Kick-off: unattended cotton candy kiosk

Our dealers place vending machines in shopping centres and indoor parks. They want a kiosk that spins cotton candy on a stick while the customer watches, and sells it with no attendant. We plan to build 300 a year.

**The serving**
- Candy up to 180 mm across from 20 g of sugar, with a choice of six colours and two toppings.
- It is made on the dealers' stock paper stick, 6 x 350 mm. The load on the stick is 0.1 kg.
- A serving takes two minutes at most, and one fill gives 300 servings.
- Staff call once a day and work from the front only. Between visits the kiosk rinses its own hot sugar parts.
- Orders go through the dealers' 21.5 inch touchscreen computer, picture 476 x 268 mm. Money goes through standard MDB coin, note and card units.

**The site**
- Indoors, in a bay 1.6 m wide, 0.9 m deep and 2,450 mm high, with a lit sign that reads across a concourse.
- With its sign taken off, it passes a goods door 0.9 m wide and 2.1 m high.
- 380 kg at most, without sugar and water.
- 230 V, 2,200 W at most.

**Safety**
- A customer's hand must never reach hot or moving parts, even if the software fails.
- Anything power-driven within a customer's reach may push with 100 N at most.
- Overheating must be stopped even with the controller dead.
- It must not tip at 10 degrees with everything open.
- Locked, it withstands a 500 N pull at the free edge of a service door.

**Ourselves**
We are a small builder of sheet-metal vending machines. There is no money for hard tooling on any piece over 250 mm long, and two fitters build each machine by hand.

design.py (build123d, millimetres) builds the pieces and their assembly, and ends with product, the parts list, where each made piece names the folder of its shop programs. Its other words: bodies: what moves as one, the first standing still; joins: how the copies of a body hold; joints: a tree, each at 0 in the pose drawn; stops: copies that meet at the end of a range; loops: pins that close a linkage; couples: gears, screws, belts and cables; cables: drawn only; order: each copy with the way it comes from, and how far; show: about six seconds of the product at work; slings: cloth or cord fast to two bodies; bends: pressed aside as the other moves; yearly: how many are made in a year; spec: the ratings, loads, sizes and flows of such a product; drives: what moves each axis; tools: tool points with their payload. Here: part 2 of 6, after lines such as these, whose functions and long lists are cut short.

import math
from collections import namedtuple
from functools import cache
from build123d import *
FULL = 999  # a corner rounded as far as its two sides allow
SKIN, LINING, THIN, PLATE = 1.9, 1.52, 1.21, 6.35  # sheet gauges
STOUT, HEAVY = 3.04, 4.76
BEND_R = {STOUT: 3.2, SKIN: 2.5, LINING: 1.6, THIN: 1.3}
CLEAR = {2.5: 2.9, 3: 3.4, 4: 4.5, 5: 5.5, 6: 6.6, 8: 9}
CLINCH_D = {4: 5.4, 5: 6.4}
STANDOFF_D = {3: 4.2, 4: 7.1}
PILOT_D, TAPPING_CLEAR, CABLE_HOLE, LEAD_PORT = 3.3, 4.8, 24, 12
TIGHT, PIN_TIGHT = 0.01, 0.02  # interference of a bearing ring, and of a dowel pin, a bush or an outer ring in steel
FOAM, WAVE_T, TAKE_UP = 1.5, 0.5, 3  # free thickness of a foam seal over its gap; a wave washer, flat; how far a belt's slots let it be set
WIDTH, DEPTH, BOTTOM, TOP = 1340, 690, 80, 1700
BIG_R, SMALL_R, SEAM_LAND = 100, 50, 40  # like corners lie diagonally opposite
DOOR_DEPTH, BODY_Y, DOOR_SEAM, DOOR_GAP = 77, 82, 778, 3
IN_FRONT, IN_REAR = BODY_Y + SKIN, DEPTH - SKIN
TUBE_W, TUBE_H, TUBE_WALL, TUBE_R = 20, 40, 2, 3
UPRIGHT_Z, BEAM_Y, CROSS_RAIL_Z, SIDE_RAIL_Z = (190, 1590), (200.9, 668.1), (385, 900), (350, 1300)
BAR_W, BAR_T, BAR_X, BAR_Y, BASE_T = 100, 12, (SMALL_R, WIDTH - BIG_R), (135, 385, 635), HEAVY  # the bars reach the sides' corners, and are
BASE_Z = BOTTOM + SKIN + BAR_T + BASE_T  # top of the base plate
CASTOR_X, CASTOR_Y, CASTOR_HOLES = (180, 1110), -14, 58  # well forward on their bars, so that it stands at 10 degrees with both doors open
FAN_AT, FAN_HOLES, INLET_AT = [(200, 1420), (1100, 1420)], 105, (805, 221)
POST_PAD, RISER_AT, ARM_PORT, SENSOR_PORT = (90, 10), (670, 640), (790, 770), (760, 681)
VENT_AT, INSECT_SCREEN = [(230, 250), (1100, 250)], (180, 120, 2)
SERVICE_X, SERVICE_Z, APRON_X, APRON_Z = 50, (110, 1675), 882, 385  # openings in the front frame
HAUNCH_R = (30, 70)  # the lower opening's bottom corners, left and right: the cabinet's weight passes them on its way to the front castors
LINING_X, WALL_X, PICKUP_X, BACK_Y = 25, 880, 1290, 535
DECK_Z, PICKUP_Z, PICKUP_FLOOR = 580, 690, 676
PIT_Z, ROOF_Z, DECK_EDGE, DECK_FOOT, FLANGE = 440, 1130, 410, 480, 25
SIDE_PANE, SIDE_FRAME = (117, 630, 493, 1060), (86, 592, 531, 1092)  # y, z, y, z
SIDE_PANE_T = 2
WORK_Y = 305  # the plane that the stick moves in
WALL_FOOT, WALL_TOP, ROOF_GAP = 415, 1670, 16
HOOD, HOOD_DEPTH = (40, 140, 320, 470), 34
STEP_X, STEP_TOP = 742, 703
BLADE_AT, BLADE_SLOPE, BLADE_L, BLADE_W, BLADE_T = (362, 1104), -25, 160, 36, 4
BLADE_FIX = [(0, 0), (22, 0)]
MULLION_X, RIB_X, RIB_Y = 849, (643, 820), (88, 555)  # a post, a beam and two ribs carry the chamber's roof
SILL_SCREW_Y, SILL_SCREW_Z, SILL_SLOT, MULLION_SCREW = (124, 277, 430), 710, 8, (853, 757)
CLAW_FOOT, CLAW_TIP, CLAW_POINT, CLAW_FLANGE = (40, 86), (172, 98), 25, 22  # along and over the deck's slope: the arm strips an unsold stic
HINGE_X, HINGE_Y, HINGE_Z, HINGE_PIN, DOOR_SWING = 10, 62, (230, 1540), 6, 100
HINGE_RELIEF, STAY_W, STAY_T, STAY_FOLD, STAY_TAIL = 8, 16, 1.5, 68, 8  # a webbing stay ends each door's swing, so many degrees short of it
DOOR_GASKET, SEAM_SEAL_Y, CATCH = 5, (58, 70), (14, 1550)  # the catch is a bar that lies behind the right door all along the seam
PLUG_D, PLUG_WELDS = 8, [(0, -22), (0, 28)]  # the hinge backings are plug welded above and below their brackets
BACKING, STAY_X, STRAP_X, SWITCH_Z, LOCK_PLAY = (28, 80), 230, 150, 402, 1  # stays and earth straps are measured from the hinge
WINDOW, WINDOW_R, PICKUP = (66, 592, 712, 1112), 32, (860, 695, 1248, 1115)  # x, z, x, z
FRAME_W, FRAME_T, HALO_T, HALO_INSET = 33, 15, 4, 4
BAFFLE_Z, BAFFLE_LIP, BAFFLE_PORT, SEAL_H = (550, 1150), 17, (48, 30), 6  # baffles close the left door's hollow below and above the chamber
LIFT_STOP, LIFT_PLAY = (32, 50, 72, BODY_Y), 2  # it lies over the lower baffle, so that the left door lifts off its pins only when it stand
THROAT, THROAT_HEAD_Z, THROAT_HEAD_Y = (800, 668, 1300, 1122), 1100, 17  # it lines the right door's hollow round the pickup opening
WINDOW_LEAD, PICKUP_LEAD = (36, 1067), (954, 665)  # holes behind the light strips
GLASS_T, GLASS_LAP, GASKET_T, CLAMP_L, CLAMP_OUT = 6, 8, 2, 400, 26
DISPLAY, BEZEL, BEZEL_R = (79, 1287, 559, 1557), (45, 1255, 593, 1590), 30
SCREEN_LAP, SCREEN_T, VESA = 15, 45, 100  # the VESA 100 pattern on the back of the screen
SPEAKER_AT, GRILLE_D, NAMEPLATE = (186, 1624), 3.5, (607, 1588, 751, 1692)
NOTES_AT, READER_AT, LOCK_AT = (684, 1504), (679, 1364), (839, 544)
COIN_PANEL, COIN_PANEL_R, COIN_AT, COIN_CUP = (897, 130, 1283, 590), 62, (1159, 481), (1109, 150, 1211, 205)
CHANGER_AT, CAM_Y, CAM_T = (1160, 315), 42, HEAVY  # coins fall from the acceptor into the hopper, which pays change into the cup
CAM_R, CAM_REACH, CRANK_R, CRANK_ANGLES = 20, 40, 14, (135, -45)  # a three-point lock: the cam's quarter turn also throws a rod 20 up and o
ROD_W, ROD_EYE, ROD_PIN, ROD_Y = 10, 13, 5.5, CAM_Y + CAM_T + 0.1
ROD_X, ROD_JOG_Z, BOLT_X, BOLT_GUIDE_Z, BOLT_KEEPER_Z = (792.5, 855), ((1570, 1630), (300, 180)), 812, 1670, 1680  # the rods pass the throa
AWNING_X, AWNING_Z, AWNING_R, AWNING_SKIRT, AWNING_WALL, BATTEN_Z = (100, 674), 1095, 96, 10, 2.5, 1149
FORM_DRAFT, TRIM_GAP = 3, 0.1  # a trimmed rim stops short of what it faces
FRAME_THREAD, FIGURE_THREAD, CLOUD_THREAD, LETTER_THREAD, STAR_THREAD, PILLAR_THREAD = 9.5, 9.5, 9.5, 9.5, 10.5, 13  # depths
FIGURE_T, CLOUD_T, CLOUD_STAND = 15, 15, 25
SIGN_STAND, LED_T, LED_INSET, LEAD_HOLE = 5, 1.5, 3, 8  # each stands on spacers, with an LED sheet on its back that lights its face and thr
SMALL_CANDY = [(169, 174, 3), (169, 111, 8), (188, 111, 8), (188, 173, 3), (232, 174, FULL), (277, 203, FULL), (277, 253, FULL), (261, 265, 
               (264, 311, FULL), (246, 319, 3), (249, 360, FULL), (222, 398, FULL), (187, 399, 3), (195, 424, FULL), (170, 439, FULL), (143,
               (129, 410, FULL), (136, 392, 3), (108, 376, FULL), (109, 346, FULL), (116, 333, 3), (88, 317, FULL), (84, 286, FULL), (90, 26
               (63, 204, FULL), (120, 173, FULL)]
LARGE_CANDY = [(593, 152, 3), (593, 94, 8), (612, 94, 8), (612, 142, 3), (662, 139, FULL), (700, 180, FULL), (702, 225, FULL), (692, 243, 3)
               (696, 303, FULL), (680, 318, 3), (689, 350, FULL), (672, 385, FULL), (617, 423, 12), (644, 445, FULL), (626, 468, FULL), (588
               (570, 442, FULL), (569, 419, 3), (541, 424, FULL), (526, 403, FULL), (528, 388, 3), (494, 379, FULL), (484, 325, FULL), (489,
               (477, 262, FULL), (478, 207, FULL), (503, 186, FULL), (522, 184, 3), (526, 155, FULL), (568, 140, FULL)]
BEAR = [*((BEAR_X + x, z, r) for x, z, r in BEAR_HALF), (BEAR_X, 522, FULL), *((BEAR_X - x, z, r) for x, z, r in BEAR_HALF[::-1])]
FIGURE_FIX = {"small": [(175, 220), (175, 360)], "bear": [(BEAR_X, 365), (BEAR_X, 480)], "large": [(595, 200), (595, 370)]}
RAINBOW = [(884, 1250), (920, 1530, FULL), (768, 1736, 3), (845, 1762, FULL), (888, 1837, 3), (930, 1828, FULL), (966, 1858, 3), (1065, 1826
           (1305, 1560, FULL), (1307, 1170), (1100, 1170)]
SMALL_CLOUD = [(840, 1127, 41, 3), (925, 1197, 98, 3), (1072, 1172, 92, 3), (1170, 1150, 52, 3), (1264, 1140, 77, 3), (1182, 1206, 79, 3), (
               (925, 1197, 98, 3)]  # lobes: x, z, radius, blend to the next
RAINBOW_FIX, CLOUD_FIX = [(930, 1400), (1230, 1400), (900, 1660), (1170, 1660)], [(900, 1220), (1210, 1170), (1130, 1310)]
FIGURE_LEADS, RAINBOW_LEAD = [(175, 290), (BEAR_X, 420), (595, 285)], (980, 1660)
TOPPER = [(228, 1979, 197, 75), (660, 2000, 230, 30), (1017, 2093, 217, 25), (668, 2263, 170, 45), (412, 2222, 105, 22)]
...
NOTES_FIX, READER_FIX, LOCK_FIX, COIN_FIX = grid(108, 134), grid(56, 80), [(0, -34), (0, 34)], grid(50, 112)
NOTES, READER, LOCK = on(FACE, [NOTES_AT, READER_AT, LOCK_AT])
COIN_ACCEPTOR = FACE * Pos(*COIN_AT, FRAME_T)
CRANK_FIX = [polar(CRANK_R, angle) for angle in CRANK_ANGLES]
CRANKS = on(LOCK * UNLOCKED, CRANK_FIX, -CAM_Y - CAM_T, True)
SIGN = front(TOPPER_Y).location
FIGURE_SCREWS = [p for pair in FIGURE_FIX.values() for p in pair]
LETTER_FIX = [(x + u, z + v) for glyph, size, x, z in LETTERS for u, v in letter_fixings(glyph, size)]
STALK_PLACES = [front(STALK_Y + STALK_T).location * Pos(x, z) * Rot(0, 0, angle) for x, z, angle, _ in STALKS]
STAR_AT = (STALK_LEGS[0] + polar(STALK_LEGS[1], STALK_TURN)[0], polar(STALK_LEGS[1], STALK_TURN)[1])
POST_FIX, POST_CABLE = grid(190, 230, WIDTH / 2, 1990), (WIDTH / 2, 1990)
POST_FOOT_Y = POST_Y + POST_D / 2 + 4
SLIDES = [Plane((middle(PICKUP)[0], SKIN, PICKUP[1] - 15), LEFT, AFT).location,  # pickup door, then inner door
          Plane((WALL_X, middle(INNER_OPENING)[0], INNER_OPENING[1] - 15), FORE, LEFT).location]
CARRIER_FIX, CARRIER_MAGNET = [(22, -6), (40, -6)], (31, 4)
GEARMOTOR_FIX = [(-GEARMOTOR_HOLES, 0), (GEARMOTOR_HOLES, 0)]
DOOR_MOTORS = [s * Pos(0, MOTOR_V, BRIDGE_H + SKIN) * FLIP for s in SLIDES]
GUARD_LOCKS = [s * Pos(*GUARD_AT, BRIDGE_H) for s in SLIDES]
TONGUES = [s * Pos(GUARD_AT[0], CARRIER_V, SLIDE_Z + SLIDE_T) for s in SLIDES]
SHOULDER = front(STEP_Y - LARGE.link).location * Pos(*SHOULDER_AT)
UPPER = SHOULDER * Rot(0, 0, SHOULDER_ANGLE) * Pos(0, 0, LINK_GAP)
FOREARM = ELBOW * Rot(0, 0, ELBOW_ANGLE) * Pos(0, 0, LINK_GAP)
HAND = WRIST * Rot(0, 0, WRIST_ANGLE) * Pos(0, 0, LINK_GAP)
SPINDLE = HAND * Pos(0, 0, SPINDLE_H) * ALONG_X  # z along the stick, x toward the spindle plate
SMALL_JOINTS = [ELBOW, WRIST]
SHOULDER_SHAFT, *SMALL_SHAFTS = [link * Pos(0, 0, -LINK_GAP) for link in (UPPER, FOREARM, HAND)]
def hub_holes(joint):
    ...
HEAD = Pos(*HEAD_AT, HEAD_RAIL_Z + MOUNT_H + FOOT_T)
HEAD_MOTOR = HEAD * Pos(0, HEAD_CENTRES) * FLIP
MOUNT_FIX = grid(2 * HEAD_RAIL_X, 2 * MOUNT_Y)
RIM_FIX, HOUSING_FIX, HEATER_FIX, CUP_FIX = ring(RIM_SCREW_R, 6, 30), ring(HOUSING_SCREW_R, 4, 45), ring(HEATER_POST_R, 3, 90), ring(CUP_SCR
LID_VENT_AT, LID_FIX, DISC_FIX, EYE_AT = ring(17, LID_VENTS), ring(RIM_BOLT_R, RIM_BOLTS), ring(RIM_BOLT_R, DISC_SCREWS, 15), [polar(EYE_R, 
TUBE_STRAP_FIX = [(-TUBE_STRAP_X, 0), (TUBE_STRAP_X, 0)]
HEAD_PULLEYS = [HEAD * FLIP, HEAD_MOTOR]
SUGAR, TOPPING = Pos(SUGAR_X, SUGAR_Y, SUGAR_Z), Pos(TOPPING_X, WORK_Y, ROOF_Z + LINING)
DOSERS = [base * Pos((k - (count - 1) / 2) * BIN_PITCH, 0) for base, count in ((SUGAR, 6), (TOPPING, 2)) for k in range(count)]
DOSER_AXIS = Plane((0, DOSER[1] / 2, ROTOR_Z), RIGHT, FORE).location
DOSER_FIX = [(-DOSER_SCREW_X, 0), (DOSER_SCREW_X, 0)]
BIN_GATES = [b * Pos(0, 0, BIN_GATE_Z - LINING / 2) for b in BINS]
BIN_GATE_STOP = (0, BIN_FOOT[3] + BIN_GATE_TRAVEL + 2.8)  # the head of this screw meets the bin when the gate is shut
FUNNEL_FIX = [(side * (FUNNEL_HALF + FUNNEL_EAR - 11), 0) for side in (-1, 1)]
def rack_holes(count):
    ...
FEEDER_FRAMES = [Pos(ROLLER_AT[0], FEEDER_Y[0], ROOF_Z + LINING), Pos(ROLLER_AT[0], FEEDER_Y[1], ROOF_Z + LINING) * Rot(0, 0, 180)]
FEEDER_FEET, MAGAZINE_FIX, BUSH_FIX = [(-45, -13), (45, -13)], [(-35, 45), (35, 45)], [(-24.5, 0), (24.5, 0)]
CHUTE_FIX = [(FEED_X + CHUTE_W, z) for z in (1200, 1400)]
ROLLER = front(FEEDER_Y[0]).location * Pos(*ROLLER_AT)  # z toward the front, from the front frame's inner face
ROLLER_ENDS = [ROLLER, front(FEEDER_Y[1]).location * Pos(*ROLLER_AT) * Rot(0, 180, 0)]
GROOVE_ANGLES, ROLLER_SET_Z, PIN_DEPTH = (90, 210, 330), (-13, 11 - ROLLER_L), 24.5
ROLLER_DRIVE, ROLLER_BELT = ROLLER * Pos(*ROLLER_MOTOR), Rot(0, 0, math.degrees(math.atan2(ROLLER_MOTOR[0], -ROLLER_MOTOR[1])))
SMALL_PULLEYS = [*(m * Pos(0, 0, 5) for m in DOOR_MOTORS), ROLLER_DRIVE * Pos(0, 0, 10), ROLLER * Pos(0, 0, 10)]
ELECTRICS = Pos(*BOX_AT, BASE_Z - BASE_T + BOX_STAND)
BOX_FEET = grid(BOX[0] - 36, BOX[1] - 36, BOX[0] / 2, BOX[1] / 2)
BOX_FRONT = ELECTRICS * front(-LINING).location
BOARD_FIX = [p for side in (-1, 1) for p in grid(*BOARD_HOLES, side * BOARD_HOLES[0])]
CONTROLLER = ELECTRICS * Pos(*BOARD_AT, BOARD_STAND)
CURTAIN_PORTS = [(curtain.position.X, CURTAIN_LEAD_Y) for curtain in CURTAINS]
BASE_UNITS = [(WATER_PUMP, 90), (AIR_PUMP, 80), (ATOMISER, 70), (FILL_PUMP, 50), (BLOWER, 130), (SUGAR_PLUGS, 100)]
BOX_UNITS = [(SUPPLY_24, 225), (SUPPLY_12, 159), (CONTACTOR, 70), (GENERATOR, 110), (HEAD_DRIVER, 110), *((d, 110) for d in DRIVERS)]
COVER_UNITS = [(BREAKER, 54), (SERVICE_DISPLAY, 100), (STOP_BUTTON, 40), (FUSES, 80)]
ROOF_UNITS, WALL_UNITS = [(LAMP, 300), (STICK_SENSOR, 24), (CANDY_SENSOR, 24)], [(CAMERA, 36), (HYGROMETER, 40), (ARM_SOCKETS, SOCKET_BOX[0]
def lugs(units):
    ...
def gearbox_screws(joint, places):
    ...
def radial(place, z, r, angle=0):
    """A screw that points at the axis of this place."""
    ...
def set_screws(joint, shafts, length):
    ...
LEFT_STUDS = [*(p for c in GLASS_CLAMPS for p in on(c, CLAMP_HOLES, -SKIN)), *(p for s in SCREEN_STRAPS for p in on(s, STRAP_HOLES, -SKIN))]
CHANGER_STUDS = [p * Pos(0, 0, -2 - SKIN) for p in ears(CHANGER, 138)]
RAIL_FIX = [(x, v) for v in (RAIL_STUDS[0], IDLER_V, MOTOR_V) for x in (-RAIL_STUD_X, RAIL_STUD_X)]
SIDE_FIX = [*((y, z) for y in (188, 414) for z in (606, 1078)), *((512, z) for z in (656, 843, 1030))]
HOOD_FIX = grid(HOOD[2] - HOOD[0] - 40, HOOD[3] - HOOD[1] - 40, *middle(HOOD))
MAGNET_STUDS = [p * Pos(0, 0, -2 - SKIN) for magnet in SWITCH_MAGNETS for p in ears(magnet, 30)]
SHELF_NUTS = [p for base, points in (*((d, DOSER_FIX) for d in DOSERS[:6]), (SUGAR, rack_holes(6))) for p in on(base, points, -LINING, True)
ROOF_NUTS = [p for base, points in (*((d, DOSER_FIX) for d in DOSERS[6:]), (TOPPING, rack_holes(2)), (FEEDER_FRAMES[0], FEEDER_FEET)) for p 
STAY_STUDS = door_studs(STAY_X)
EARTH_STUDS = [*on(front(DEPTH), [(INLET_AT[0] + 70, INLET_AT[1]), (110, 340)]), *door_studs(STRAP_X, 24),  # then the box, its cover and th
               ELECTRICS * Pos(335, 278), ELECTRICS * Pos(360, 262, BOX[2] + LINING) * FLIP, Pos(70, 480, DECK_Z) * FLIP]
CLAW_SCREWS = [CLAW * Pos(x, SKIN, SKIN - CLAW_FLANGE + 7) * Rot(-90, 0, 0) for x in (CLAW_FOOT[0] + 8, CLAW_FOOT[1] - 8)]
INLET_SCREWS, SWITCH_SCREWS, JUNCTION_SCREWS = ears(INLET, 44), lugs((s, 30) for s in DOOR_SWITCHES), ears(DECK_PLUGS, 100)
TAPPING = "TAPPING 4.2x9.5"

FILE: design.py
# Standard fasteners: name, size, places (z points to the head of a screw, along a stud, away from the seat of a nut)
FASTENERS = {
    "Castor screw": ("ISO4762 M6x16", [p for c in CASTORS for p in on(c, grid(CASTOR_HOLES, CASTOR_HOLES), -4, True)]),
    "Fan screw": ("ISO7380 M4x12", [p for f in FANS for p in on(f, grid(FAN_HOLES, FAN_HOLES), -SKIN, True)]),
    "Earth stud": ("STUD M4x10", EARTH_STUDS),
    "Earth nut": ("DIN6923 M4", [stud * Pos(0, 0, t) for stud, t in zip(EARTH_STUDS, [SKIN] * 6 + [LINING] * 3)]),
    "Earth screw": ("ISO4762 M4x6", on(HEAD, [HEAD_EARTH], WAVE_T)),
    "Stay stud": ("STUD M4x10", STAY_STUDS),
    "Stay nut": ("DIN6923 M4", [stud * Pos(0, 0, SKIN + STAY_T) for stud in STAY_STUDS]),
    "Magnet stud": ("STUD M4x10", MAGNET_STUDS),
    "Magnet nut": ("DIN6923 M4", [p for magnet in SWITCH_MAGNETS for p in ears(magnet, 30)]),
    "Pump screw": ("ISO7380 M4x8", lugs(BASE_UNITS)),
    "Sensor screw": (TAPPING, lugs(ROOF_UNITS + WALL_UNITS)),
    "Side pane screw": (TAPPING, on(across(LINING_X + SIDE_PANE_T + LINING), SIDE_FIX)),
    "Deck screw": (TAPPING, [*on(level(DECK_Z), [(LINING_X + 14, 115), (LINING_X + 14, 500)]), *on(level(PIT_Z + LINING), [(DECK_FOOT + 16, y) for y in (130, 310, 490)]),
                             *CLAW_SCREWS]),
    "Partition screw": ("TAPPING 4.2x6.5", on(across(WALL_X + 2 * LINING), [(y, ROOF_Z + 16) for y in (160, 460)])),
    "Sill screw": ("TAPPING 4.2x6.5", [*on(across(WALL_X + 2 * LINING), [(y, SILL_SCREW_Z) for y in SILL_SCREW_Y]), *on(front(IN_FRONT - LINING), [MULLION_SCREW])]),
    "Throat screw": ("TAPPING 4.2x6.5", [p for x, flip in ((THROAT[0] + 2 * LINING, False), (THROAT[2] - 2 * LINING, True))
                                         for p in on(across(x), [(y, THROAT_HEAD_Z + 12) for y in (56, 66)], flip=flip)]),
    "Hood standoff": ("STANDOFF M4x34", on(level(ROOF_Z + LINING), HOOD_FIX, flip=True)),
    "Hood screw": ("ISO7380 M4x8", on(level(ROOF_Z - HOOD_DEPTH), HOOD_FIX, flip=True)),
    "Shaper screw": (TAPPING, on(level(ROOF_Z - SKIN), [(BLADE_AT[0] + x, WORK_Y + 20) for x in (-10, 30)], flip=True)),
    "Blade screw": ("ISO7380 M4x12", on(SHAPER, BLADE_FIX, BLADE_T)),
    "Blade nut": ("ISO10511 M4", on(SHAPER, BLADE_FIX, -SKIN, True)),
    "Hinge pin": ("HEADED 6x20", [h * Pos(0, 0, 2 * PLATE + WASHER_T) for h in HINGES]),
    "Hinge washer": ("NYLON M6", [h * Pos(0, 0, PLATE) for h in HINGES]),
    "Door stud": ("STUD M4x10", LEFT_STUDS + CHANGER_STUDS),
    "Door nut": ("ISO4032 M4", [*(p * Pos(0, 0, SKIN + LINING) for p in LEFT_STUDS), *ears(CHANGER, 138)]),
    "Screen screw": ("ISO7380 M4x8", on(SCREEN, grid(VESA, VESA), SCREEN_T + LINING)),
    "Window screw": ("ISO7380 M4x14", on(INSIDE, WINDOW_FIX + PICKUP_FIX, flip=True)),
    "Trim screw": ("ISO7380 M4x10", on(INSIDE, BEZEL_FIX + BATTEN_FIX + PANEL_FIX, flip=True)),
    "Figure screw": ("ISO7380 M4x14", on(INSIDE, FIGURE_SCREWS, flip=True)),
    "Nameplate screw": ("TAPPING 2.9x9.5", on(FACE, NAMEPLATE_FIX, 3)),
    "Payment screw": ("ISO7380 M4x6", on(NOTES, NOTES_FIX, -SKIN, True) + on(READER, READER_FIX, -SKIN, True)),
    "Lock screw": ("ISO7380 M4x12", on(LOCK, LOCK_FIX, -SKIN, True)),
    "Cam screw, thread lock": ("ISO7380 M5x10", on(LOCK, [(0, 0)], -CAM_Y - CAM_T, True)),
    "Rod screw, thread lock": ("DIN923 M4x5", CRANKS),
    "Coin screw": ("ISO4762 M4x22", on(COIN_ACCEPTOR, COIN_FIX, -FRAME_T - SKIN, True)),
    "Rainbow screw": ("ISO7380 M4x35", on(INSIDE, RAINBOW_FIX + CLOUD_FIX, flip=True)),
    "Letter screw": ("ISO7380 M4x16", on(SIGN, LETTER_FIX, -TOPPER_WALL, True)),
    "Star screw": ("ISO7380 M4x14", [p * Pos(*STAR_AT) * FLIP for p in STALK_PLACES]),
    "Stalk screw": ("ISO7380 M5x16", [p * Pos(-STALK_TANG, 0) * FLIP for p in STALK_PLACES]),
    "Topper screw": ("ISO7380 M5x12", on(front(POST_Y), PILLAR_AT, flip=True)),
    "Topper nut": ("CLINCH M5", on(front(POST_Y - SKIN), POST_FIX)),
    "Post screw": ("ISO7380 M5x10", on(front(POST_Y + SKIN), POST_FIX, flip=True)),
    "Post bolt": ("ISO4762 M8x20", on(level(TOP + PLATE), grid(*POST_BOLTS, WIDTH / 2, POST_FOOT_Y))),
    "Rail stud": ("STUD M4x22", [p for s, wall in zip(SLIDES, (SKIN, LINING)) for p in on(s, RAIL_FIX, -wall)]),
    "Rail nut": ("DIN6923 M4", [p for s in SLIDES for p in on(s, RAIL_FIX, RAIL_H + SKIN)]),
    "Carrier screw": ("ISO7380 M4x12", [p for s, t in zip(SLIDES, TONGUES) for p in on(s * Pos(0, CARRIER_V), CARRIER_FIX, SLIDE_Z, True) + on(t, TONGUE_FIX, -SLIDE_T, True)]),
    "Guard screw, thread lock": ("ISO7380 M4x12", [p for lock in GUARD_LOCKS for p in on(lock, GUARD_FIX, SKIN)]),
    "Carrier magnet": ("MAGNET 4x2", [s * Pos(0, CARRIER_V) * Pos(*CARRIER_MAGNET, 24) for s in SLIDES]),
    "Idler nut": ("ISO10511 M6", [s * Pos(0, IDLER_V, BRIDGE_H + SKIN) for s in SLIDES]),
    "Gearmotor screw, thread lock": ("ISO7380 M3x6", [p for m in (*DOOR_MOTORS, ROLLER_DRIVE) for p in on(m, GEARMOTOR_FIX, SKIN)]),
    "Pulley set screw, thread lock": ("ISO4026 M4x6", [radial(p, 3.5, r, 90) for p, r in zip(SMALL_PULLEYS, (8.5, 8.5, 8.5, 9))]),
    "Step nut": ("CLINCH M5", on(SHOULDER, grid(*SHOULDER_HOLES), -LARGE.link - SKIN, True)),
    "Shoulder plate screw, thread lock": ("ISO4762 M5x10", on(SHOULDER, grid(*SHOULDER_HOLES), -5.3)),
    "Shoulder gearbox screw, thread lock": ("ISO4762 M5x35", gearbox_screws(LARGE, [SHOULDER])),
    "Gearbox screw, thread lock": ("ISO4762 M4x30", gearbox_screws(SMALL, SMALL_JOINTS)),
    "Shoulder set screw, thread lock": ("ISO4026 M5x10", set_screws(LARGE, [SHOULDER_SHAFT], 10)),
    "Joint set screw, thread lock": ("ISO4026 M4x6", set_screws(SMALL, SMALL_SHAFTS, 6)),
    "Shoulder hub screw, thread lock": ("ISO4762 M4x20", on(UPPER, hub_holes(LARGE), LINK_T + CAP_T - 4)),
    "Elbow hub screw, thread lock": ("ISO4762 M3x20", on(FOREARM, hub_holes(SMALL), LINK_T + CAP_T - 3)),
    "Wrist hub screw, thread lock": ("ISO4762 M3x16", on(HAND, hub_holes(SMALL), LINK_T)),
    "Stop pin": ("ISO2338 5x16", [*on(SHOULDER, [polar(LARGE.stop_r, a) for a in SHOULDER_STOPS], -8), *(j * Pos(-SMALL.stop_r, 0, -8) for j in SMALL_JOINTS)]),
    "Home magnet": ("MAGNET 4x2", [link * Pos(math.hypot(*j.sensor), 0, 2) * FLIP for link, j in ((UPPER, LARGE), (FOREARM, SMALL), (HAND, SMALL))]),
    "Cover screw": ("ISO7380 M3x8", [*(radial(j, COVER_SCREW_Z, COVER_W / 2 - 0.07, a) for j in SMALL_JOINTS for a in (90, 270)),
                                     HAND * Pos(HOOD_SCREW_X, 0, SPINDLE_H + BLOCK_D / 2 + COVER_WALL + 0.2)]),
    "Block screw, thread lock": ("ISO4762 M3x12", on(HAND, [(x, 0) for x in BLOCK_SCREWS], 3, True) + on(HAND, [LEAD_POST_AT], LINK_T - 3)),
    "Stepper screw, thread lock": ("ISO4762 M2.5x30", on(SPINDLE, grid(STEPPER_HOLES, STEPPER_HOLES), BLOCK_X[1] - 5)),
    "Spindle set screw, thread lock": ("ISO4026 M3x4", [radial(SPINDLE, COUPLING_X, 6, 90), radial(SPINDLE, SOCKET_SCREW_X, 8, 90)]),
    "Stick grip": ("ORING 5.5x1.5", [SPINDLE * Pos(0, 0, GRIP_X)]),
    "Mount nut": ("ISO10511 M6", on(HEAD, MOUNT_FIX)),
    "Housing screw, thread lock": ("ISO4762 M5x16", on(HEAD, HOUSING_FIX, -FOOT_T, True)),
    "Head motor screw, thread lock": ("ISO4762 M4x14", on(HEAD_MOTOR, grid(HEAD_MOTOR_HOLES, HEAD_MOTOR_HOLES), FOOT_T)),
    "Heater screw": ("ISO4762 M4x14", on(HEAD, HEATER_FIX, -FOOT_T, True) + on(HEAD, HEATER_FIX, HEATER_POST + HEATER_EAR)),
    "Disc washer": ("DIN137 M3", on(HEAD, DISC_FIX, SHAFT_TOP, True)),
    "Disc screw": ("ISO7380 M3x8", on(HEAD, DISC_FIX, SHAFT_TOP - WAVE_T, True)),
    "Head washer": ("DIN137 M4", [*on(HEAD, CUP_FIX, CUP_Z + CUP_FLOOR), HEAD * Pos(0, 0, LID_TOP), HEAD * Pos(*HEAD_EARTH)]),
    "Cup screw": ("ISO4762 M4x14", on(HEAD, CUP_FIX, CUP_Z + CUP_FLOOR + WAVE_T)),
    "Lid washer": ("DIN137 M3", on(HEAD, LID_FIX, LID_TOP)),
    "Lid bolt": ("ISO4017 M3x10", on(HEAD, LID_FIX, LID_TOP + WAVE_T)),
    "Lid plug": ("ISO4017 M4x6", on(HEAD, [(0, 0)], LID_TOP + WAVE_T)),
    "Head set screw, thread lock": ("ISO4026 M4x6", [radial(p, 9.5, r, 90) for p, r in zip(HEAD_PULLEYS, (16, 9.5))]),
    "Strap screw, thread lock": ("ISO7380 M4x6", on(HEAD, TUBE_STRAP_FIX, -FOOT_T - LINING, True)),
    "Rim standoff": ("STANDOFF M4x20", on(Pos(*HEAD_AT, DECK_Z - LINING), RIM_FIX)),
    "Rim screw": ("ISO7380 M4x8", on(Pos(*HEAD_AT, DECK_Z + RIM_H), RIM_FIX)),
    "Funnel standoff": ("STANDOFF M4x4", on(SUGAR, FUNNEL_FIX, FUNNEL_TOP - THIN)),
    "Funnel screw": ("ISO7380 M4x6", on(SUGAR, FUNNEL_FIX)),
    "Shelf nut": ("CLINCH M4", SHELF_NUTS),
    "Roof nut": ("CLINCH M4", ROOF_NUTS),
    "Doser screw": ("ISO4762 M4x40", [p for d in DOSERS for p in on(d, DOSER_FIX, DOSER[2] - DOSER_SINK)]),
    "Doser motor screw": ("ISO4762 M3x45", [p for d in DOSERS for p in on(d * DOSER_AXIS, GEARMOTOR_FIX, DOSER[1] - 3.5)]),
    "Rotor set screw": ("ISO4026 M4x6", [radial(d * DOSER_AXIS, ROTOR_SET_Z, 8.5, 90) for d in DOSERS]),
    "Bin gate screw": ("TAPPING 2.9x6.5", [gate * Pos(*BIN_GATE_STOP, LINING) for gate in BIN_GATES]),
    "Rack screw": ("ISO7380 M4x6", on(SUGAR, rack_holes(6), LINING) + on(TOPPING, rack_holes(2), LINING)),
    "Feeder screw": ("ISO7380 M4x6", on(FEEDER_FRAMES[0], FEEDER_FEET, SKIN)),
    "Guide screw": (TAPPING, on(GUIDE, GUIDE_FIX, -3, True)),
    "Magazine screw": ("ISO7380 M3x8", [p for e in ROLLER_ENDS for p in on(e, MAGAZINE_FIX, SKIN)]),
    "Gate stud": ("STUD M4x12", on(ROLLER, GATE_FIX)),
    "Gate nut": ("DIN466 M4", on(ROLLER, GATE_FIX, SKIN + THIN)),
    "Chute screw": (TAPPING, on(front(FEEDER_Y[0] - SKIN), CHUTE_FIX)),
    "Bush screw": (TAPPING, [p for e in ROLLER_ENDS for p in on(e, BUSH_FIX, SKIN + BUSH_T)]),
    "Roller drive pin": ("ISO8745 6x55", on(ROLLER_ENDS[0], [(0, 0)], -24)),
    "Roller tail pin": ("ISO8745 6x35", on(ROLLER_ENDS[1], [(0, 0)], -24)),
    "Roller set screw": ("ISO4026 M4x12", [radial(ROLLER, z, 15, 270) for z in ROLLER_SET_Z]),
    "Box standoff": ("STANDOFF M4x12", on(ELECTRICS, BOX_FEET, -BOX_STAND)),
    "Box screw": ("ISO7380 M4x8", on(ELECTRICS, BOX_FEET, LINING)),

    "Gear screw": (TAPPING, lugs(BOX_UNITS + COVER_UNITS) + INLET_SCREWS + SWITCH_SCREWS + JUNCTION_SCREWS),
    "Box cover screw": (TAPPING, on(BOX_FRONT, [(x, 16) for x in (50, BOX[0] - 50)])),
    "Board standoff": ("STANDOFF M3x8", on(CONTROLLER, BOARD_FIX, -BOARD_STAND)),
    "Board screw": ("ISO7380 M3x6", on(CONTROLLER, BOARD_FIX, BOARD_T)),
}


def spots(name):
    return FASTENERS[name][1]


# Cabinet

def side_section(t):
    return bent([(BIG_R + SEAM_LAND, TOP), (0, TOP), (0, BOTTOM), (SMALL_R + SEAM_LAND, BOTTOM)], t, [BIG_R - t, SMALL_R - t])


def cabinet_outline(inset=SKIN):
    left, right, low, high = inset, WIDTH - inset, BOTTOM + inset, TOP - inset
    return outline([(left, low, SMALL_R - inset), (right, low, BIG_R - inset), (right, high, SMALL_R - inset), (left, high, BIG_R - inset)])


def make_side():
    with BuildPart() as side:
        boss(side_section(SKIN), DEPTH - BODY_Y, front(DEPTH))
    return side.part


def make_floor():
    with BuildPart() as floor:
        boss(panel(SMALL_R + SEAM_LAND, BODY_Y, WIDTH - BIG_R - SEAM_LAND, DEPTH), SKIN, level(BOTTOM))
        holes(spots("Castor screw"), CLEAR[6], 8)
    return floor.part


def make_roof():
    with BuildPart() as roof:
        boss(panel(BIG_R + SEAM_LAND, BODY_Y, WIDTH - SMALL_R - SEAM_LAND, DEPTH), -SKIN, level(TOP))
        holes(spots("Post bolt"), CLEAR[8], 10)
        pocket(disc(CABLE_HOLE, WIDTH / 2, POST_FOOT_Y), -SKIN, level(TOP))
    return roof.part


def make_rear_panel():
    with BuildPart() as rear:
        boss(cabinet_outline(), SKIN, front(DEPTH))
        pocket([v for x, z in FAN_AT for v in vents(x, z, 84, 8)] + [v for x, z in VENT_AT for v in vents(x, z, 160, 8)], SKIN, front(DEPTH))
        pocket(pad(34, 28, 2, *INLET_AT), SKIN, front(DEPTH))
        holes(spots("Fan screw"), CLEAR[4])
        holes(INLET_SCREWS, PILOT_D)
        holes(EARTH_STUDS[:2], 4, 4, -2)
    return rear.part


def make_front_frame():
    right, (low, high) = WIDTH - SERVICE_X, SERVICE_Z
    with BuildPart() as frame:
        boss(cabinet_outline(), SKIN, front(IN_FRONT))
        pocket([outline([(LINING_X + 1, DECK_Z, 3), (DOOR_SEAM, DECK_Z, 3), (DOOR_SEAM, PICKUP_Z, 3), (right, PICKUP_Z, 3), (right, high, 30), (SERVICE_X, high, 30),
                         (SERVICE_X, ROOF_Z, 3), (LINING_X + 1, ROOF_Z, 3)]),
                outline([(SERVICE_X, low, HAUNCH_R[0]), (right, low, HAUNCH_R[1]), (right, PICKUP_Z - 30, 3), (APRON_X, PICKUP_Z - 30, 3), (APRON_X, APRON_Z, 10), (SERVICE_X, APRON_Z, 10)])],
               SKIN, front(IN_FRONT))
        holes(SWITCH_SCREWS, PILOT_D)
        holes(EARTH_STUDS[2:4] + STAY_STUDS[:2], 4, 4, -2)
        holes([p for backing in BACKINGS for p in on(backing, PLUG_WELDS, PLATE + SKIN)], PLUG_D)
    return frame.part


def box_tube(length):
    with BuildPart() as tube:
        boss(pad(TUBE_W, TUBE_H, TUBE_R), length)
        pocket(pad(TUBE_W - 2 * TUBE_WALL, TUBE_H - 2 * TUBE_WALL, TUBE_R - TUBE_WALL), length)
    return tube.part


def make_upright():
    return box_tube(UPRIGHT_Z[1] - UPRIGHT_Z[0])


def make_roof_beam():
    return box_tube(WIDTH - 2 * (BIG_R + SEAM_LAND))


def make_cross_rail():
    return box_tube(WIDTH - 2 * (SKIN + TUBE_W))


def make_side_rail():
    return box_tube(IN_REAR - IN_FRONT - 2 * TUBE_H)


def make_mullion():
    with BuildPart() as mullion:
        add(box_tube(ROOF_Z - TUBE_W - PIT_Z))
        holes([MULLION_HOLE], PILOT_D)
    return mullion.part


def make_chamber_beam():
    return box_tube(WALL_X - ROOF_GAP - LINING_X)


def make_chamber_rib():
    return box_tube(RIB_Y[1] - RIB_Y[0])


def make_base_bar():
    with BuildPart() as bar:
        boss(panel(BAR_X[0], -BAR_W / 2, BAR_X[1], BAR_W / 2), BAR_T)
        pocket([disc(6, *p) for x in CASTOR_X for p in grid(CASTOR_HOLES, CASTOR_HOLES, x, CASTOR_Y)], BAR_T)
    return bar.part


def make_post_pad():
    with BuildPart() as plate:
        boss(pad(POST_W, POST_PAD[0]), POST_PAD[1])
        pocket([disc(CABLE_HOLE), *(disc(8, *p) for p in grid(*POST_BOLTS))], POST_PAD[1])
    return plate.part


def make_base_plate():
    with BuildPart() as plate:
        boss(panel(SERVICE_X, IN_FRONT + 2, WIDTH - 70, IN_REAR - 2, 5), -BASE_T, level(BASE_Z))
        holes(spots("Pump screw"), 4, 8)
        holes(spots("Box standoff"), STANDOFF_D[4], 8, -6)
    return plate.part


def upright_notches():
    return [pad(TUBE_W + 12, TUBE_H + 12, 2, *tuple(p.position)[:2]) for p in UPRIGHTS]


def make_chamber_roof():
    with BuildPart() as roof:
        boss(panel(SKIN, IN_FRONT + 3.12, WALL_X - ROOF_GAP, IN_REAR - 3.12), LINING, level(ROOF_Z))
        pocket(upright_notches(), LINING, level(ROOF_Z))
        flange(level(ROOF_Z), (34, IN_FRONT + 3.12), (WALL_X - ROOF_GAP, IN_FRONT + 3.12), 9, LINING)
        flange(level(ROOF_Z), (WALL_X - ROOF_GAP, IN_REAR - 3.12), (34, IN_REAR - 3.12), FLANGE, LINING)
        pocket([*vents(*middle(HOOD), 190, 16, 16, 10), disc(GUIDE_D, FEED_X, WORK_Y), disc(2 * CABLE_HOLE, *RISER_AT)], LINING, level(ROOF_Z))
        holes(lugs(ROOF_UNITS[:2]) + spots("Shaper screw") + spots("Guide screw") + JUNCTION_SCREWS, PILOT_D)
        holes(ROOF_NUTS, CLINCH_D[4], 2)
        holes(DOSERS[6:], POCKET_D + 2)
        holes([LAMP, STICK_SENSOR], 8)
        holes(spots("Hood standoff"), STANDOFF_D[4], 4, -2)
    return roof.part


def make_pickup_roof():
    with BuildPart() as roof:
        pan(level(ROOF_Z), WALL_X + LINING, IN_FRONT, PICKUP_X + 20, IN_REAR, LINING, left=28, near=12, far=FLANGE)
        holes(ears(CANDY_SENSOR, 24), PILOT_D)
        holes([CANDY_SENSOR], 8)
        holes(spots("Partition screw"), TAPPING_CLEAR, 2)
    return roof.part


def make_back_wall():
    with BuildPart() as wall:
        pan(front(BACK_Y + LINING), SKIN, WALL_FOOT, WIDTH - SKIN, ROOF_Z, LINING, left=-FLANGE, right=-FLANGE)
        holes(lugs(WALL_UNITS), PILOT_D)
        holes([CAMERA, HYGROMETER], 8)
        pocket([disc(CABLE_HOLE, *ARM_PORT), disc(CABLE_HOLE, *SHOULDER_AT), disc(8, *SENSOR_PORT)], -LINING, front(BACK_Y))
    return wall.part


def make_left_lining():
    with BuildPart() as lining:
        pan(across(LINING_X - LINING), IN_FRONT, DECK_Z - 2 * LINING, BACK_Y, ROOF_Z, LINING, near=26)
        pocket(panel(*SIDE_PANE, 12), -LINING, across(LINING_X))
        holes(spots("Side pane screw"), PILOT_D)
        holes(spots("Deck screw")[:2], PILOT_D)
    return lining.part


def make_side_pane():
    with BuildPart() as pane:
        boss(panel(*SIDE_FRAME, 4), SIDE_PANE_T)
        pocket([disc(7, *p) for p in SIDE_FIX], SIDE_PANE_T)
    return pane.part


def make_side_pane_frame():
    with BuildPart() as frame:
        boss(panel(*SIDE_FRAME, 4), LINING)
        pocket([panel(*SIDE_PANE, 12), *(disc(TAPPING_CLEAR, *p) for p in SIDE_FIX)], LINING)
    return frame.part


def make_pit():
    with BuildPart() as pit:
        pan(level(PIT_Z - LINING), DECK_FOOT - 12, IN_FRONT, WALL_X, BACK_Y, LINING, left=-FLANGE, right=STEP_TOP - PIT_Z + LINING)
        pocket(panel(IN_FRONT, PICKUP_Z, IN_FRONT + 2, STEP_TOP), -LINING, across(WALL_X))
        holes(spots("Deck screw")[2:5], PILOT_D)
    return pit.part


def make_deck():
    with BuildPart() as deck:
        boss(bent([(DECK_FOOT + 26, PIT_Z + LINING), (DECK_FOOT, PIT_Z + LINING), (DECK_EDGE, DECK_Z), (LINING_X + 2, DECK_Z)], LINING), BACK_Y - IN_FRONT - 1, front(BACK_Y - 0.5))
        pocket(disc(BASIN_D + 4, *HEAD_AT), -LINING, level(DECK_Z))
        holes(spots("Deck screw")[:5], TAPPING_CLEAR)
        holes(CLAW_SCREWS, PILOT_D)
        holes(spots("Rim standoff"), STANDOFF_D[4], 4, -2)
        holes(EARTH_STUDS[8:], 4, 4, -2)
    return deck.part


def make_stick_claw():
    """Its point enters the socket's slot and holds the stick, while the arm draws the socket back off it."""
    (start, end), (x, y), fold = CLAW_FOOT, CLAW_TIP, BEND_R[SKIN] + SKIN
    with BuildPart() as claw:
        boss(outline([(start, fold), (end + 2, fold), (x + 4, y - CLAW_POINT, 2), (x, y + 0.8, 0.3), (x - 11, y - CLAW_POINT, 2), (start, 16, 4)]), SKIN)
        flange(Plane.XY, (start, fold), (end, fold), -CLAW_FLANGE, SKIN)
        holes([CLAW.inverse() * p for p in CLAW_SCREWS], TAPPING_CLEAR)
    return claw.part


def make_arm_step():
    depth = BACK_Y - STEP_Y
    with BuildPart() as step:
        pan(front(STEP_Y + SKIN), STEP_X, PIT_Z, WALL_X - LINING, STEP_TOP, SKIN, left=-depth, far=-depth, short=0.5)
        pocket(pad(66, 66, 3, *SHOULDER_AT), SKIN, front(STEP_Y + SKIN))
        holes(spots("Step nut"), CLINCH_D[5])
    return step.part


def make_pickup_lining():
    """Its left wall laps over the partition, up to the sill of the inner opening."""
    x = WALL_X + 2 * LINING
    with BuildPart() as lining:
        boss(bent([(PICKUP_X, ROOF_Z), (PICKUP_X, PICKUP_FLOOR), (x, PICKUP_FLOOR), (x, INNER_OPENING[1])], LINING), BACK_Y - IN_FRONT, front(BACK_Y))
        pocket(panel(WORK_Y - SILL_SLOT / 2, PICKUP_Z + 2, WORK_Y + SILL_SLOT / 2, INNER_OPENING[1] + 4, 2), -LINING, across(x))
        holes(spots("Sill screw")[:3], TAPPING_CLEAR)
    return lining.part


def make_partition():
    plane, fold = across(WALL_X), IN_FRONT + BEND_R[LINING]
    with BuildPart() as wall:
        boss(panel(fold, PICKUP_Z, BACK_Y, WALL_TOP), LINING, plane)
        flange(plane, (fold, ROOF_Z - 2), (fold, PICKUP_Z + 2), DOOR_SEAM + 1 - WALL_X - LINING, LINING)
        pocket(panel(*INNER_OPENING, 3), LINING, plane)
        holes(spots("Sill screw")[3:], TAPPING_CLEAR)
        holes(spots("Partition screw") + spots("Sill screw")[:3], PILOT_D)
        holes(spots("Rail stud")[6:], 4, 4, -2)
    return wall.part


def make_hood():
    with BuildPart() as hood:
        pan(level(ROOF_Z - HOOD_DEPTH), *HOOD, LINING, *[HOOD_DEPTH - 0.5] * 4, short=0.5)
        pocket(vents(*middle(HOOD), 190, 20), LINING, level(ROOF_Z - HOOD_DEPTH))
        holes(spots("Hood screw"), CLEAR[4])
    return hood.part


def make_shaper_bracket():
    x, z = BLADE_AT
    with BuildPart() as bracket:
        pan(front(WORK_Y + BLADE_T / 2 + SKIN), x - 20, z - 20, x + 40, ROOF_Z, SKIN, far=-28)
        holes(spots("Shaper screw"), TAPPING_CLEAR)
        holes(spots("Blade screw"), CLEAR[4], 8)
    return bracket.part


def make_shaper_blade():
    with BuildPart() as blade:
        boss(outline([(-12, -BLADE_W / 2, 3), (BLADE_L - 12, -BLADE_W / 2, 28), (BLADE_L - 12, BLADE_W / 2, 3), (-12, BLADE_W / 2, 3)]), BLADE_T)
        pocket([disc(TAPPING_CLEAR, *p) for p in BLADE_FIX], BLADE_T)
    return blade.part


def make_head_rail():
    with BuildPart() as rail:
        boss(panel(-HEAD_RAIL[0] / 2, IN_FRONT, HEAD_RAIL[0] / 2, IN_REAR - 4), -HEAD_RAIL[1])
        pocket([disc(6, 0, WORK_Y + y) for y in (-MOUNT_Y, MOUNT_Y)], -HEAD_RAIL[1])
    return rail.part


def make_funnel_holder():
    with BuildPart() as holder:
        boss(pad(2 * HEAD_RAIL_X + 10, 40, 4), SKIN)
        pocket(disc(14.2), SKIN)
    return holder.part


# Service doors

def make_hinge_bracket():
    wall, root, turn = HINGE_X - SKIN, BODY_Y - HINGE_Y, math.radians(DOOR_SWING + HINGE_RELIEF)
    relief = lambda x: (wall + x * math.cos(turn)) / math.sin(turn)  # the door's edge stays clear of this line
    with BuildPart() as bracket:
        boss(outline([(-7, -9, 7), (40, -9, 10), (40, root), (20, root), (20, relief(20), 1.5), (4.5, 7, 2), (-7, 7, 7)]), PLATE)
        pocket(disc(HINGE_PIN + 0.1), PLATE)
    return bracket.part


def make_hinge_backing():
    with BuildPart() as backing:
        boss(pad(*BACKING, 2), PLATE)
    return backing.part


def make_hinge_lug():
    with BuildPart() as lug:
        boss(outline([(SKIN - HINGE_X, SKIN - HINGE_Y), (20, SKIN - HINGE_Y), (8, 8, 7), (SKIN - HINGE_X, 8)]), PLATE)
        pocket(disc(HINGE_PIN - PIN_TIGHT), PLATE)
    return lug.part


def make_door_edge():
    with BuildPart() as edge:
        boss(side_section(SKIN), DOOR_DEPTH, front(DOOR_DEPTH))
    return edge.part


def door_skin(plane, width, seam_depth):
    reach = BEND_R[SKIN] + SKIN
    x, low, high, foot, head = width - reach, BOTTOM + reach, TOP - reach, SMALL_R + SEAM_LAND, BIG_R + SEAM_LAND
    boss(outline([(SKIN, BOTTOM + SKIN, SMALL_R - SKIN), (foot - 2, BOTTOM + SKIN), (foot - 2, low), (x, low), (x, high), (head - 2, high), (head - 2, TOP - SKIN),
                  (SKIN, TOP - SKIN, BIG_R - SKIN)]), SKIN, plane)
    flange(plane, (foot, low), (x - 0.5, low), -DOOR_DEPTH, SKIN)
    flange(plane, (x, low + 0.5), (x, high - 0.5), -seam_depth, SKIN)
    flange(plane, (x - 0.5, high), (head, high), -DOOR_DEPTH, SKIN)


def grille():
    return [(SPEAKER_AT[0] + x, SPEAKER_AT[1] + z) for x, z in [(0, 0), *ring(9, 6, 30), *ring(18, 12)]]


def make_left_door():
    with BuildPart() as door:
        door_skin(front(SKIN), DOOR_SEAM - DOOR_GAP / 2, DOOR_DEPTH)
        pocket([panel(*WINDOW, WINDOW_R), panel(*DISPLAY, 2), pad(88, 110, 2, *NOTES_AT), disc(CABLE_HOLE, *READER_AT), disc(5, *WINDOW_LEAD),
                *(disc(GRILLE_D, *p) for p in grille()), *(disc(LEAD_PORT, *p) for p in FIGURE_LEADS),
                *(disc(2.3, *p) for p in NAMEPLATE_FIX)], SKIN, front(SKIN))
        holes(spots("Window screw")[:4] + spots("Trim screw")[:7] + spots("Figure screw") + spots("Payment screw"), CLEAR[4])
        holes([*LEFT_STUDS, *MAGNET_STUDS[:2], STAY_STUDS[2], EARTH_STUDS[4]], 4, 4, -2)
    return door.part


def make_right_door():
    with BuildPart() as door:
        door_skin(Plane(TURNED_OVER * INSIDE), WIDTH - DOOR_SEAM - DOOR_GAP / 2, DOOR_DEPTH - 0.5)
        pocket([panel(*PICKUP, 2), disc(23, *LOCK_AT), pad(48, 100, 2, *COIN_AT), panel(*COIN_CUP, 2), disc(5, *PICKUP_LEAD), disc(LEAD_PORT, *RAINBOW_LEAD)], SKIN, front(SKIN))
        holes(spots("Window screw")[4:] + spots("Trim screw")[7:] + spots("Lock screw") + spots("Coin screw") + spots("Rainbow screw"), CLEAR[4])
        holes([*CHANGER_STUDS, *spots("Rail stud")[:6], *MAGNET_STUDS[2:], STAY_STUDS[3], EARTH_STUDS[5]], 4, 4, -2)
    return door.part


def make_door_catch():
    with BuildPart() as catch:
        boss(pad(*CATCH, 2), STOUT)
    return catch.part


def make_door_baffle():
    right = DOOR_SEAM - DOOR_GAP / 2 - SKIN
    with BuildPart() as baffle:
        pan(level(-LINING), SKIN, SKIN, right, DOOR_DEPTH, LINING, far=-BAFFLE_LIP)
        pocket([disc(CABLE_HOLE, *BAFFLE_PORT), outline([(right - 4, SKIN), (right, SKIN), (right, SKIN + 4)])], -LINING)
    return baffle.part


def make_lift_stop():
    x0, y0, x1, y1 = LIFT_STOP
    with BuildPart() as stop:
        boss(outline([(x0, y0, 4), (x1, y0, 4), (x1, y1), (x0, y1)]), PLATE)
    return stop.part


def make_pickup_throat():
    x0, z0, x1, z1 = THROAT
    with BuildPart() as throat:
        pan(level(z0), x0, SKIN, x1, DOOR_DEPTH, LINING, left=z1 - z0, right=z1 - z0, far=-BAFFLE_LIP, short=0.5)
        for x in (x0, x1 - LINING):
            boss(panel(DOOR_DEPTH - 5, z0 + 8, DOOR_DEPTH + 1, z1), LINING, across(x))
        holes(spots("Throat screw"), PILOT_D)
    return throat.part


def make_throat_head():
    """It hides the belt drive; the pane rises in front of it."""
    with BuildPart() as head:
        pan(level(THROAT_HEAD_Z), THROAT[0] + LINING, THROAT_HEAD_Y, THROAT[2] - LINING, DOOR_DEPTH, LINING, left=22, right=22, far=42, short=0.5)
        pocket([disc(LEAD_HOLE, *p) for p in CURTAIN_PORTS], LINING, level(THROAT_HEAD_Z))
        holes(spots("Throat screw"), TAPPING_CLEAR)
    return head.part


def make_lock_keeper():
    with BuildPart() as keeper:
        boss(bent([(CAM_Y - LOCK_PLAY, 27), (CAM_Y - LOCK_PLAY, 46), (BODY_Y, 46)], STOUT), 40, across(-20))
    return keeper.part


def make_lock_cam():
    with BuildPart() as cam:
        boss(disc(2 * CAM_R), CAM_T)
        boss(outline([(-13, 0), (13, 0), (10, CAM_REACH, 6), (-10, CAM_REACH, 6)]), CAM_T)
        pocket([pad(7.2, 7.2, 0.3), *(disc(4, *p) for p in CRANK_FIX)], CAM_T)
    return cam.part


def lock_rod(k, tip):
    """From its eye on the cam, along the door, to a tip at this height."""
    (x, _, z), (near, far), half, eye = CRANKS[k].position, ROD_JOG_Z[k], ROD_W / 2, ROD_EYE / 2
    out, on_way = math.copysign(1, ROD_X[k] - x), math.copysign(1, tip - z)
    edge = lambda side: [(ROD_X[k] + side * half, near, 40), (BOLT_X + side * half, far, 40), (BOLT_X + side * half, tip, 3)]
    with BuildPart() as rod:
        boss(outline([(x - out * eye, z - on_way * eye, eye), (x - out * eye, z + on_way * eye, eye), (ROD_X[k] - out * half, z + on_way * eye, 1), *edge(-out), *edge(out)[::-1],
                      (ROD_X[k] + out * half, z - on_way * eye, 6)]), HEAVY)
        pocket(disc(ROD_PIN + 0.3, x, z), HEAVY)
    return rod.part


def make_upper_rod():
    return lock_rod(0, BOLT_GUIDE_Z + HEAVY)


def make_lower_rod():
    return lock_rod(1, TOP + BOTTOM - BOLT_GUIDE_Z - HEAVY)


def make_rod_guide():
    seam, right, rear = DOOR_SEAM + DOOR_GAP / 2 + SKIN, BOLT_X + 20, ROD_Y + HEAVY + 8
    with BuildPart() as guide:
        boss(outline([(seam + 4, SKIN), (right, SKIN), (right, rear, 6), (seam, rear), (seam, SKIN + 4)]), HEAVY)
        pocket(pad(ROD_W + 0.8, HEAVY + 0.8, 0.3, BOLT_X, ROD_Y + HEAVY / 2), HEAVY)
    return guide.part


def make_rod_keeper():
    face = ROD_Y - LOCK_PLAY
    with BuildPart() as keeper:
        boss(outline([(BOLT_X - 16, face - 9, 6), (BOLT_X + 16, face - 9, 6), (BOLT_X + 26, BODY_Y), (BOLT_X - 26, BODY_Y)]), HEAVY)
        pocket(panel(BOLT_X - ROD_W / 2 - 3, face, BOLT_X + ROD_W / 2 + 3, ROD_Y + HEAVY + 4, 1), HEAVY)
    return keeper.part


def make_coin_cup():
    with BuildPart() as cup:
        pan(front(55), COIN_CUP[0] - 2, COIN_CUP[1] - 2, COIN_CUP[2] + 2, COIN_CUP[3] + 4, LINING, left=55 - SKIN, right=55 - SKIN, near=55 - SKIN, short=0.5)
    return cup.part


def clamp_section():
    step, web, end = GASKET_T + GLASS_T, 3, CLAMP_OUT + 2
    return [(-GLASS_LAP, step), (web, step), (web, 0), (end, 0), (end, LINING), (web + LINING, LINING), (web + LINING, step + LINING), (-GLASS_LAP, step + LINING)]


def make_glass_clamp():
    with BuildPart() as clamp:
        boss(outline(clamp_section()), CLAMP_L, front(CLAMP_L / 2))
        pocket([disc(CLEAR[4] + 0.5, *p) for p in CLAMP_HOLES], LINING)
    return clamp.part


def make_screen_strap():
    a, b = STRAP_HALF, STRAP_HALF + 25
    with BuildPart() as strap:
        boss(bent([(-b, 0), (-a - 1, 0), (-a - 1, SCREEN_T), (a + 1, SCREEN_T), (a + 1, 0), (b, 0)], LINING), 30, across(-15))
        pocket([disc(CLEAR[4] + 0.5, *p) for p in STRAP_HOLES], LINING)
        pocket([disc(CLEAR[4] + 0.5, 0, y) for y in (-VESA / 2, VESA / 2)], SCREEN_T + LINING)
    return strap.part


def applique(face, thickness, fixings=(), depth=FRAME_THREAD, openings=(), through=()):
    """A routed acrylic piece, tapped from behind."""
    with BuildPart() as piece:
        boss(face, thickness)
        if openings or through:
            pocket([*openings, *(disc(CLEAR[4], *p) for p in through)], thickness)
        tapped(on(Plane.XY, fixings, flip=True), 4, depth)
    return piece.part


def window_edge(inset=0):
    return panel(*WINDOW, WINDOW_R + FRAME_W - inset, FRAME_W - inset)


def pickup_edge(inset=0):
    return panel(*PICKUP, FRAME_W + 3 - inset, FRAME_W - inset)


def make_window_frame():
    return applique(window_edge(), FRAME_T, WINDOW_FIX, FRAME_THREAD, [panel(*WINDOW, WINDOW_R)])


def make_window_halo():
    return applique(window_edge(HALO_INSET), HALO_T, openings=[panel(*WINDOW, WINDOW_R)], through=WINDOW_FIX)


def make_pickup_frame():
    return applique(pickup_edge(), FRAME_T, PICKUP_FIX, FRAME_THREAD, [panel(*PICKUP, 3)])


def make_pickup_halo():
    return applique(pickup_edge(HALO_INSET), HALO_T, openings=[panel(*PICKUP, 3)], through=PICKUP_FIX)


def make_bezel():
    return applique(panel(*BEZEL, BEZEL_R), FRAME_T, BEZEL_FIX, openings=[panel(*DISPLAY, 3)])


def make_coin_panel():
    return applique(panel(*COIN_PANEL, COIN_PANEL_R), FRAME_T, PANEL_FIX, openings=[pad(48, 100, 3, *COIN_AT), panel(*COIN_CUP, 3)],
                    through=[(COIN_AT[0] + x, COIN_AT[1] + z) for x, z in COIN_FIX])


def make_nameplate():
    return applique(panel(*NAMEPLATE, 2), 3, openings=[disc(3.6, *p) for p in NAMEPLATE_FIX])


def make_small_candy():
    return applique(outline(SMALL_CANDY), FIGURE_T, FIGURE_FIX["small"], FIGURE_THREAD)


def make_bear():
    return applique(outline(BEAR), FIGURE_T, FIGURE_FIX["bear"], FIGURE_THREAD)


def make_large_candy():
    return applique(outline(LARGE_CANDY), FIGURE_T, FIGURE_FIX["large"], FIGURE_THREAD)

def make_small_cloud():
    return applique(lobes(SMALL_CLOUD), CLOUD_T, CLOUD_FIX, CLOUD_THREAD)


def rainbow_face():
    return outline(RAINBOW).cut(lobes(SMALL_CLOUD, -0.3)).faces().sort_by(SortBy.AREA)[-1]


def make_rainbow():
    return applique(rainbow_face(), CLOUD_T, RAINBOW_FIX, CLOUD_THREAD)


def crown(face, depth, edge, below=0, draft=FORM_DRAFT, ends=None):
    """A drafted body with a rounded top edge: the outside of a formed or moulded shell, or the room in it."""
    with BuildPart() as body:
        boss(face, depth + below, level(-below), draft)
        rim = body.faces().sort_by(Axis.Z)[-1].edges()
        fillet(rim.filter_by(ends) if ends else rim, edge)
    return body.part


def flare(below, draft=FORM_DRAFT):
    return below * math.tan(math.radians(draft))


def awning_body(wall, below=0):
    r = AWNING_R - wall + flare(below)
    return crown(pad(AWNING_X[1] - AWNING_X[0] + 2 * r, 2 * r, FULL, sum(AWNING_X) / 2, AWNING_Z), AWNING_R + AWNING_SKIRT - wall, AWNING_R - 9 - wall, below)


def make_awning():
    with BuildPart() as awning:
        add(awning_body(0))
        add(awning_body(AWNING_WALL, 1), mode=Mode.SUBTRACT)
        split(bisect_by=Plane((0, AWNING_Z, 0), z_dir=(0, 1, 0)))
        split(bisect_by=level(TRIM_GAP))
    return awning.part


def make_awning_batten():
    r = AWNING_R - AWNING_WALL - flare(FRAME_T)
    face = pad(AWNING_X[1] - AWNING_X[0] + 2 * r, 2 * r, FULL, sum(AWNING_X) / 2, AWNING_Z) & panel(AWNING_X[0] - 50, BATTEN_Z, AWNING_X[1] + 50, TOP)
    return applique(face.faces()[0], FRAME_T, BATTEN_FIX)


# Topper

def topper_body(wall, below=0):
    return crown(lobes(TOPPER, wall - flare(below)), TOPPER_DEPTH - wall, TOPPER_EDGE - wall, below)


def letter_leads():
    return [(x + GLYPHS[glyph][3][0] * size, z + GLYPHS[glyph][3][1] * size) for glyph, size, x, z in LETTERS]


def stalk_ways():
    """The holes in the topper's wall that the stalks pass."""
    return [Pos(x, z, TOPPER_Y + TOPPER_DEPTH - STALK_Y - STALK_T / 2) * Rot(0, 0, angle) * Pos(20, 0) * ALONG_X for x, z, angle, _ in STALKS]


def make_topper():
    with BuildPart() as shell:
        add(topper_body(0))
        add(topper_body(TOPPER_WALL, 1), mode=Mode.SUBTRACT)
        holes(on(level(TOPPER_DEPTH + 1), LETTER_FIX), CLEAR[4] + 0.5)
        holes(on(level(TOPPER_DEPTH + 1), letter_leads()), LEAD_HOLE)
        holes(on(level(TOPPER_DEPTH + 1), [TOPPER_HOLE]), CLEAR[5])
        holes(stalk_ways(), STALK_PORT, 45)
        split(bisect_by=level(TRIM_GAP))
    return shell.part


def make_topper_back():
    with BuildPart() as back:
        boss(lobes(TOPPER), SKIN)
        pocket([disc(CABLE_HOLE, *POST_CABLE), *(disc(CLEAR[5] + 1, *p) for p in PILLAR_AT), *(disc(CLINCH_D[5], *p) for p in POST_FIX)], SKIN)
    return back.part


def pillar(height):
    with BuildPart() as rod:
        boss(disc(PILLAR_D), height)
        tapped([FLIP], 5, PILLAR_THREAD)
    return rod.part


def make_topper_pillar():
    return pillar(TOPPER_DEPTH - TOPPER_WALL)


def make_stalk_pillar():
    return pillar(STALK_Y - TOPPER_Y - TOPPER_WALL)
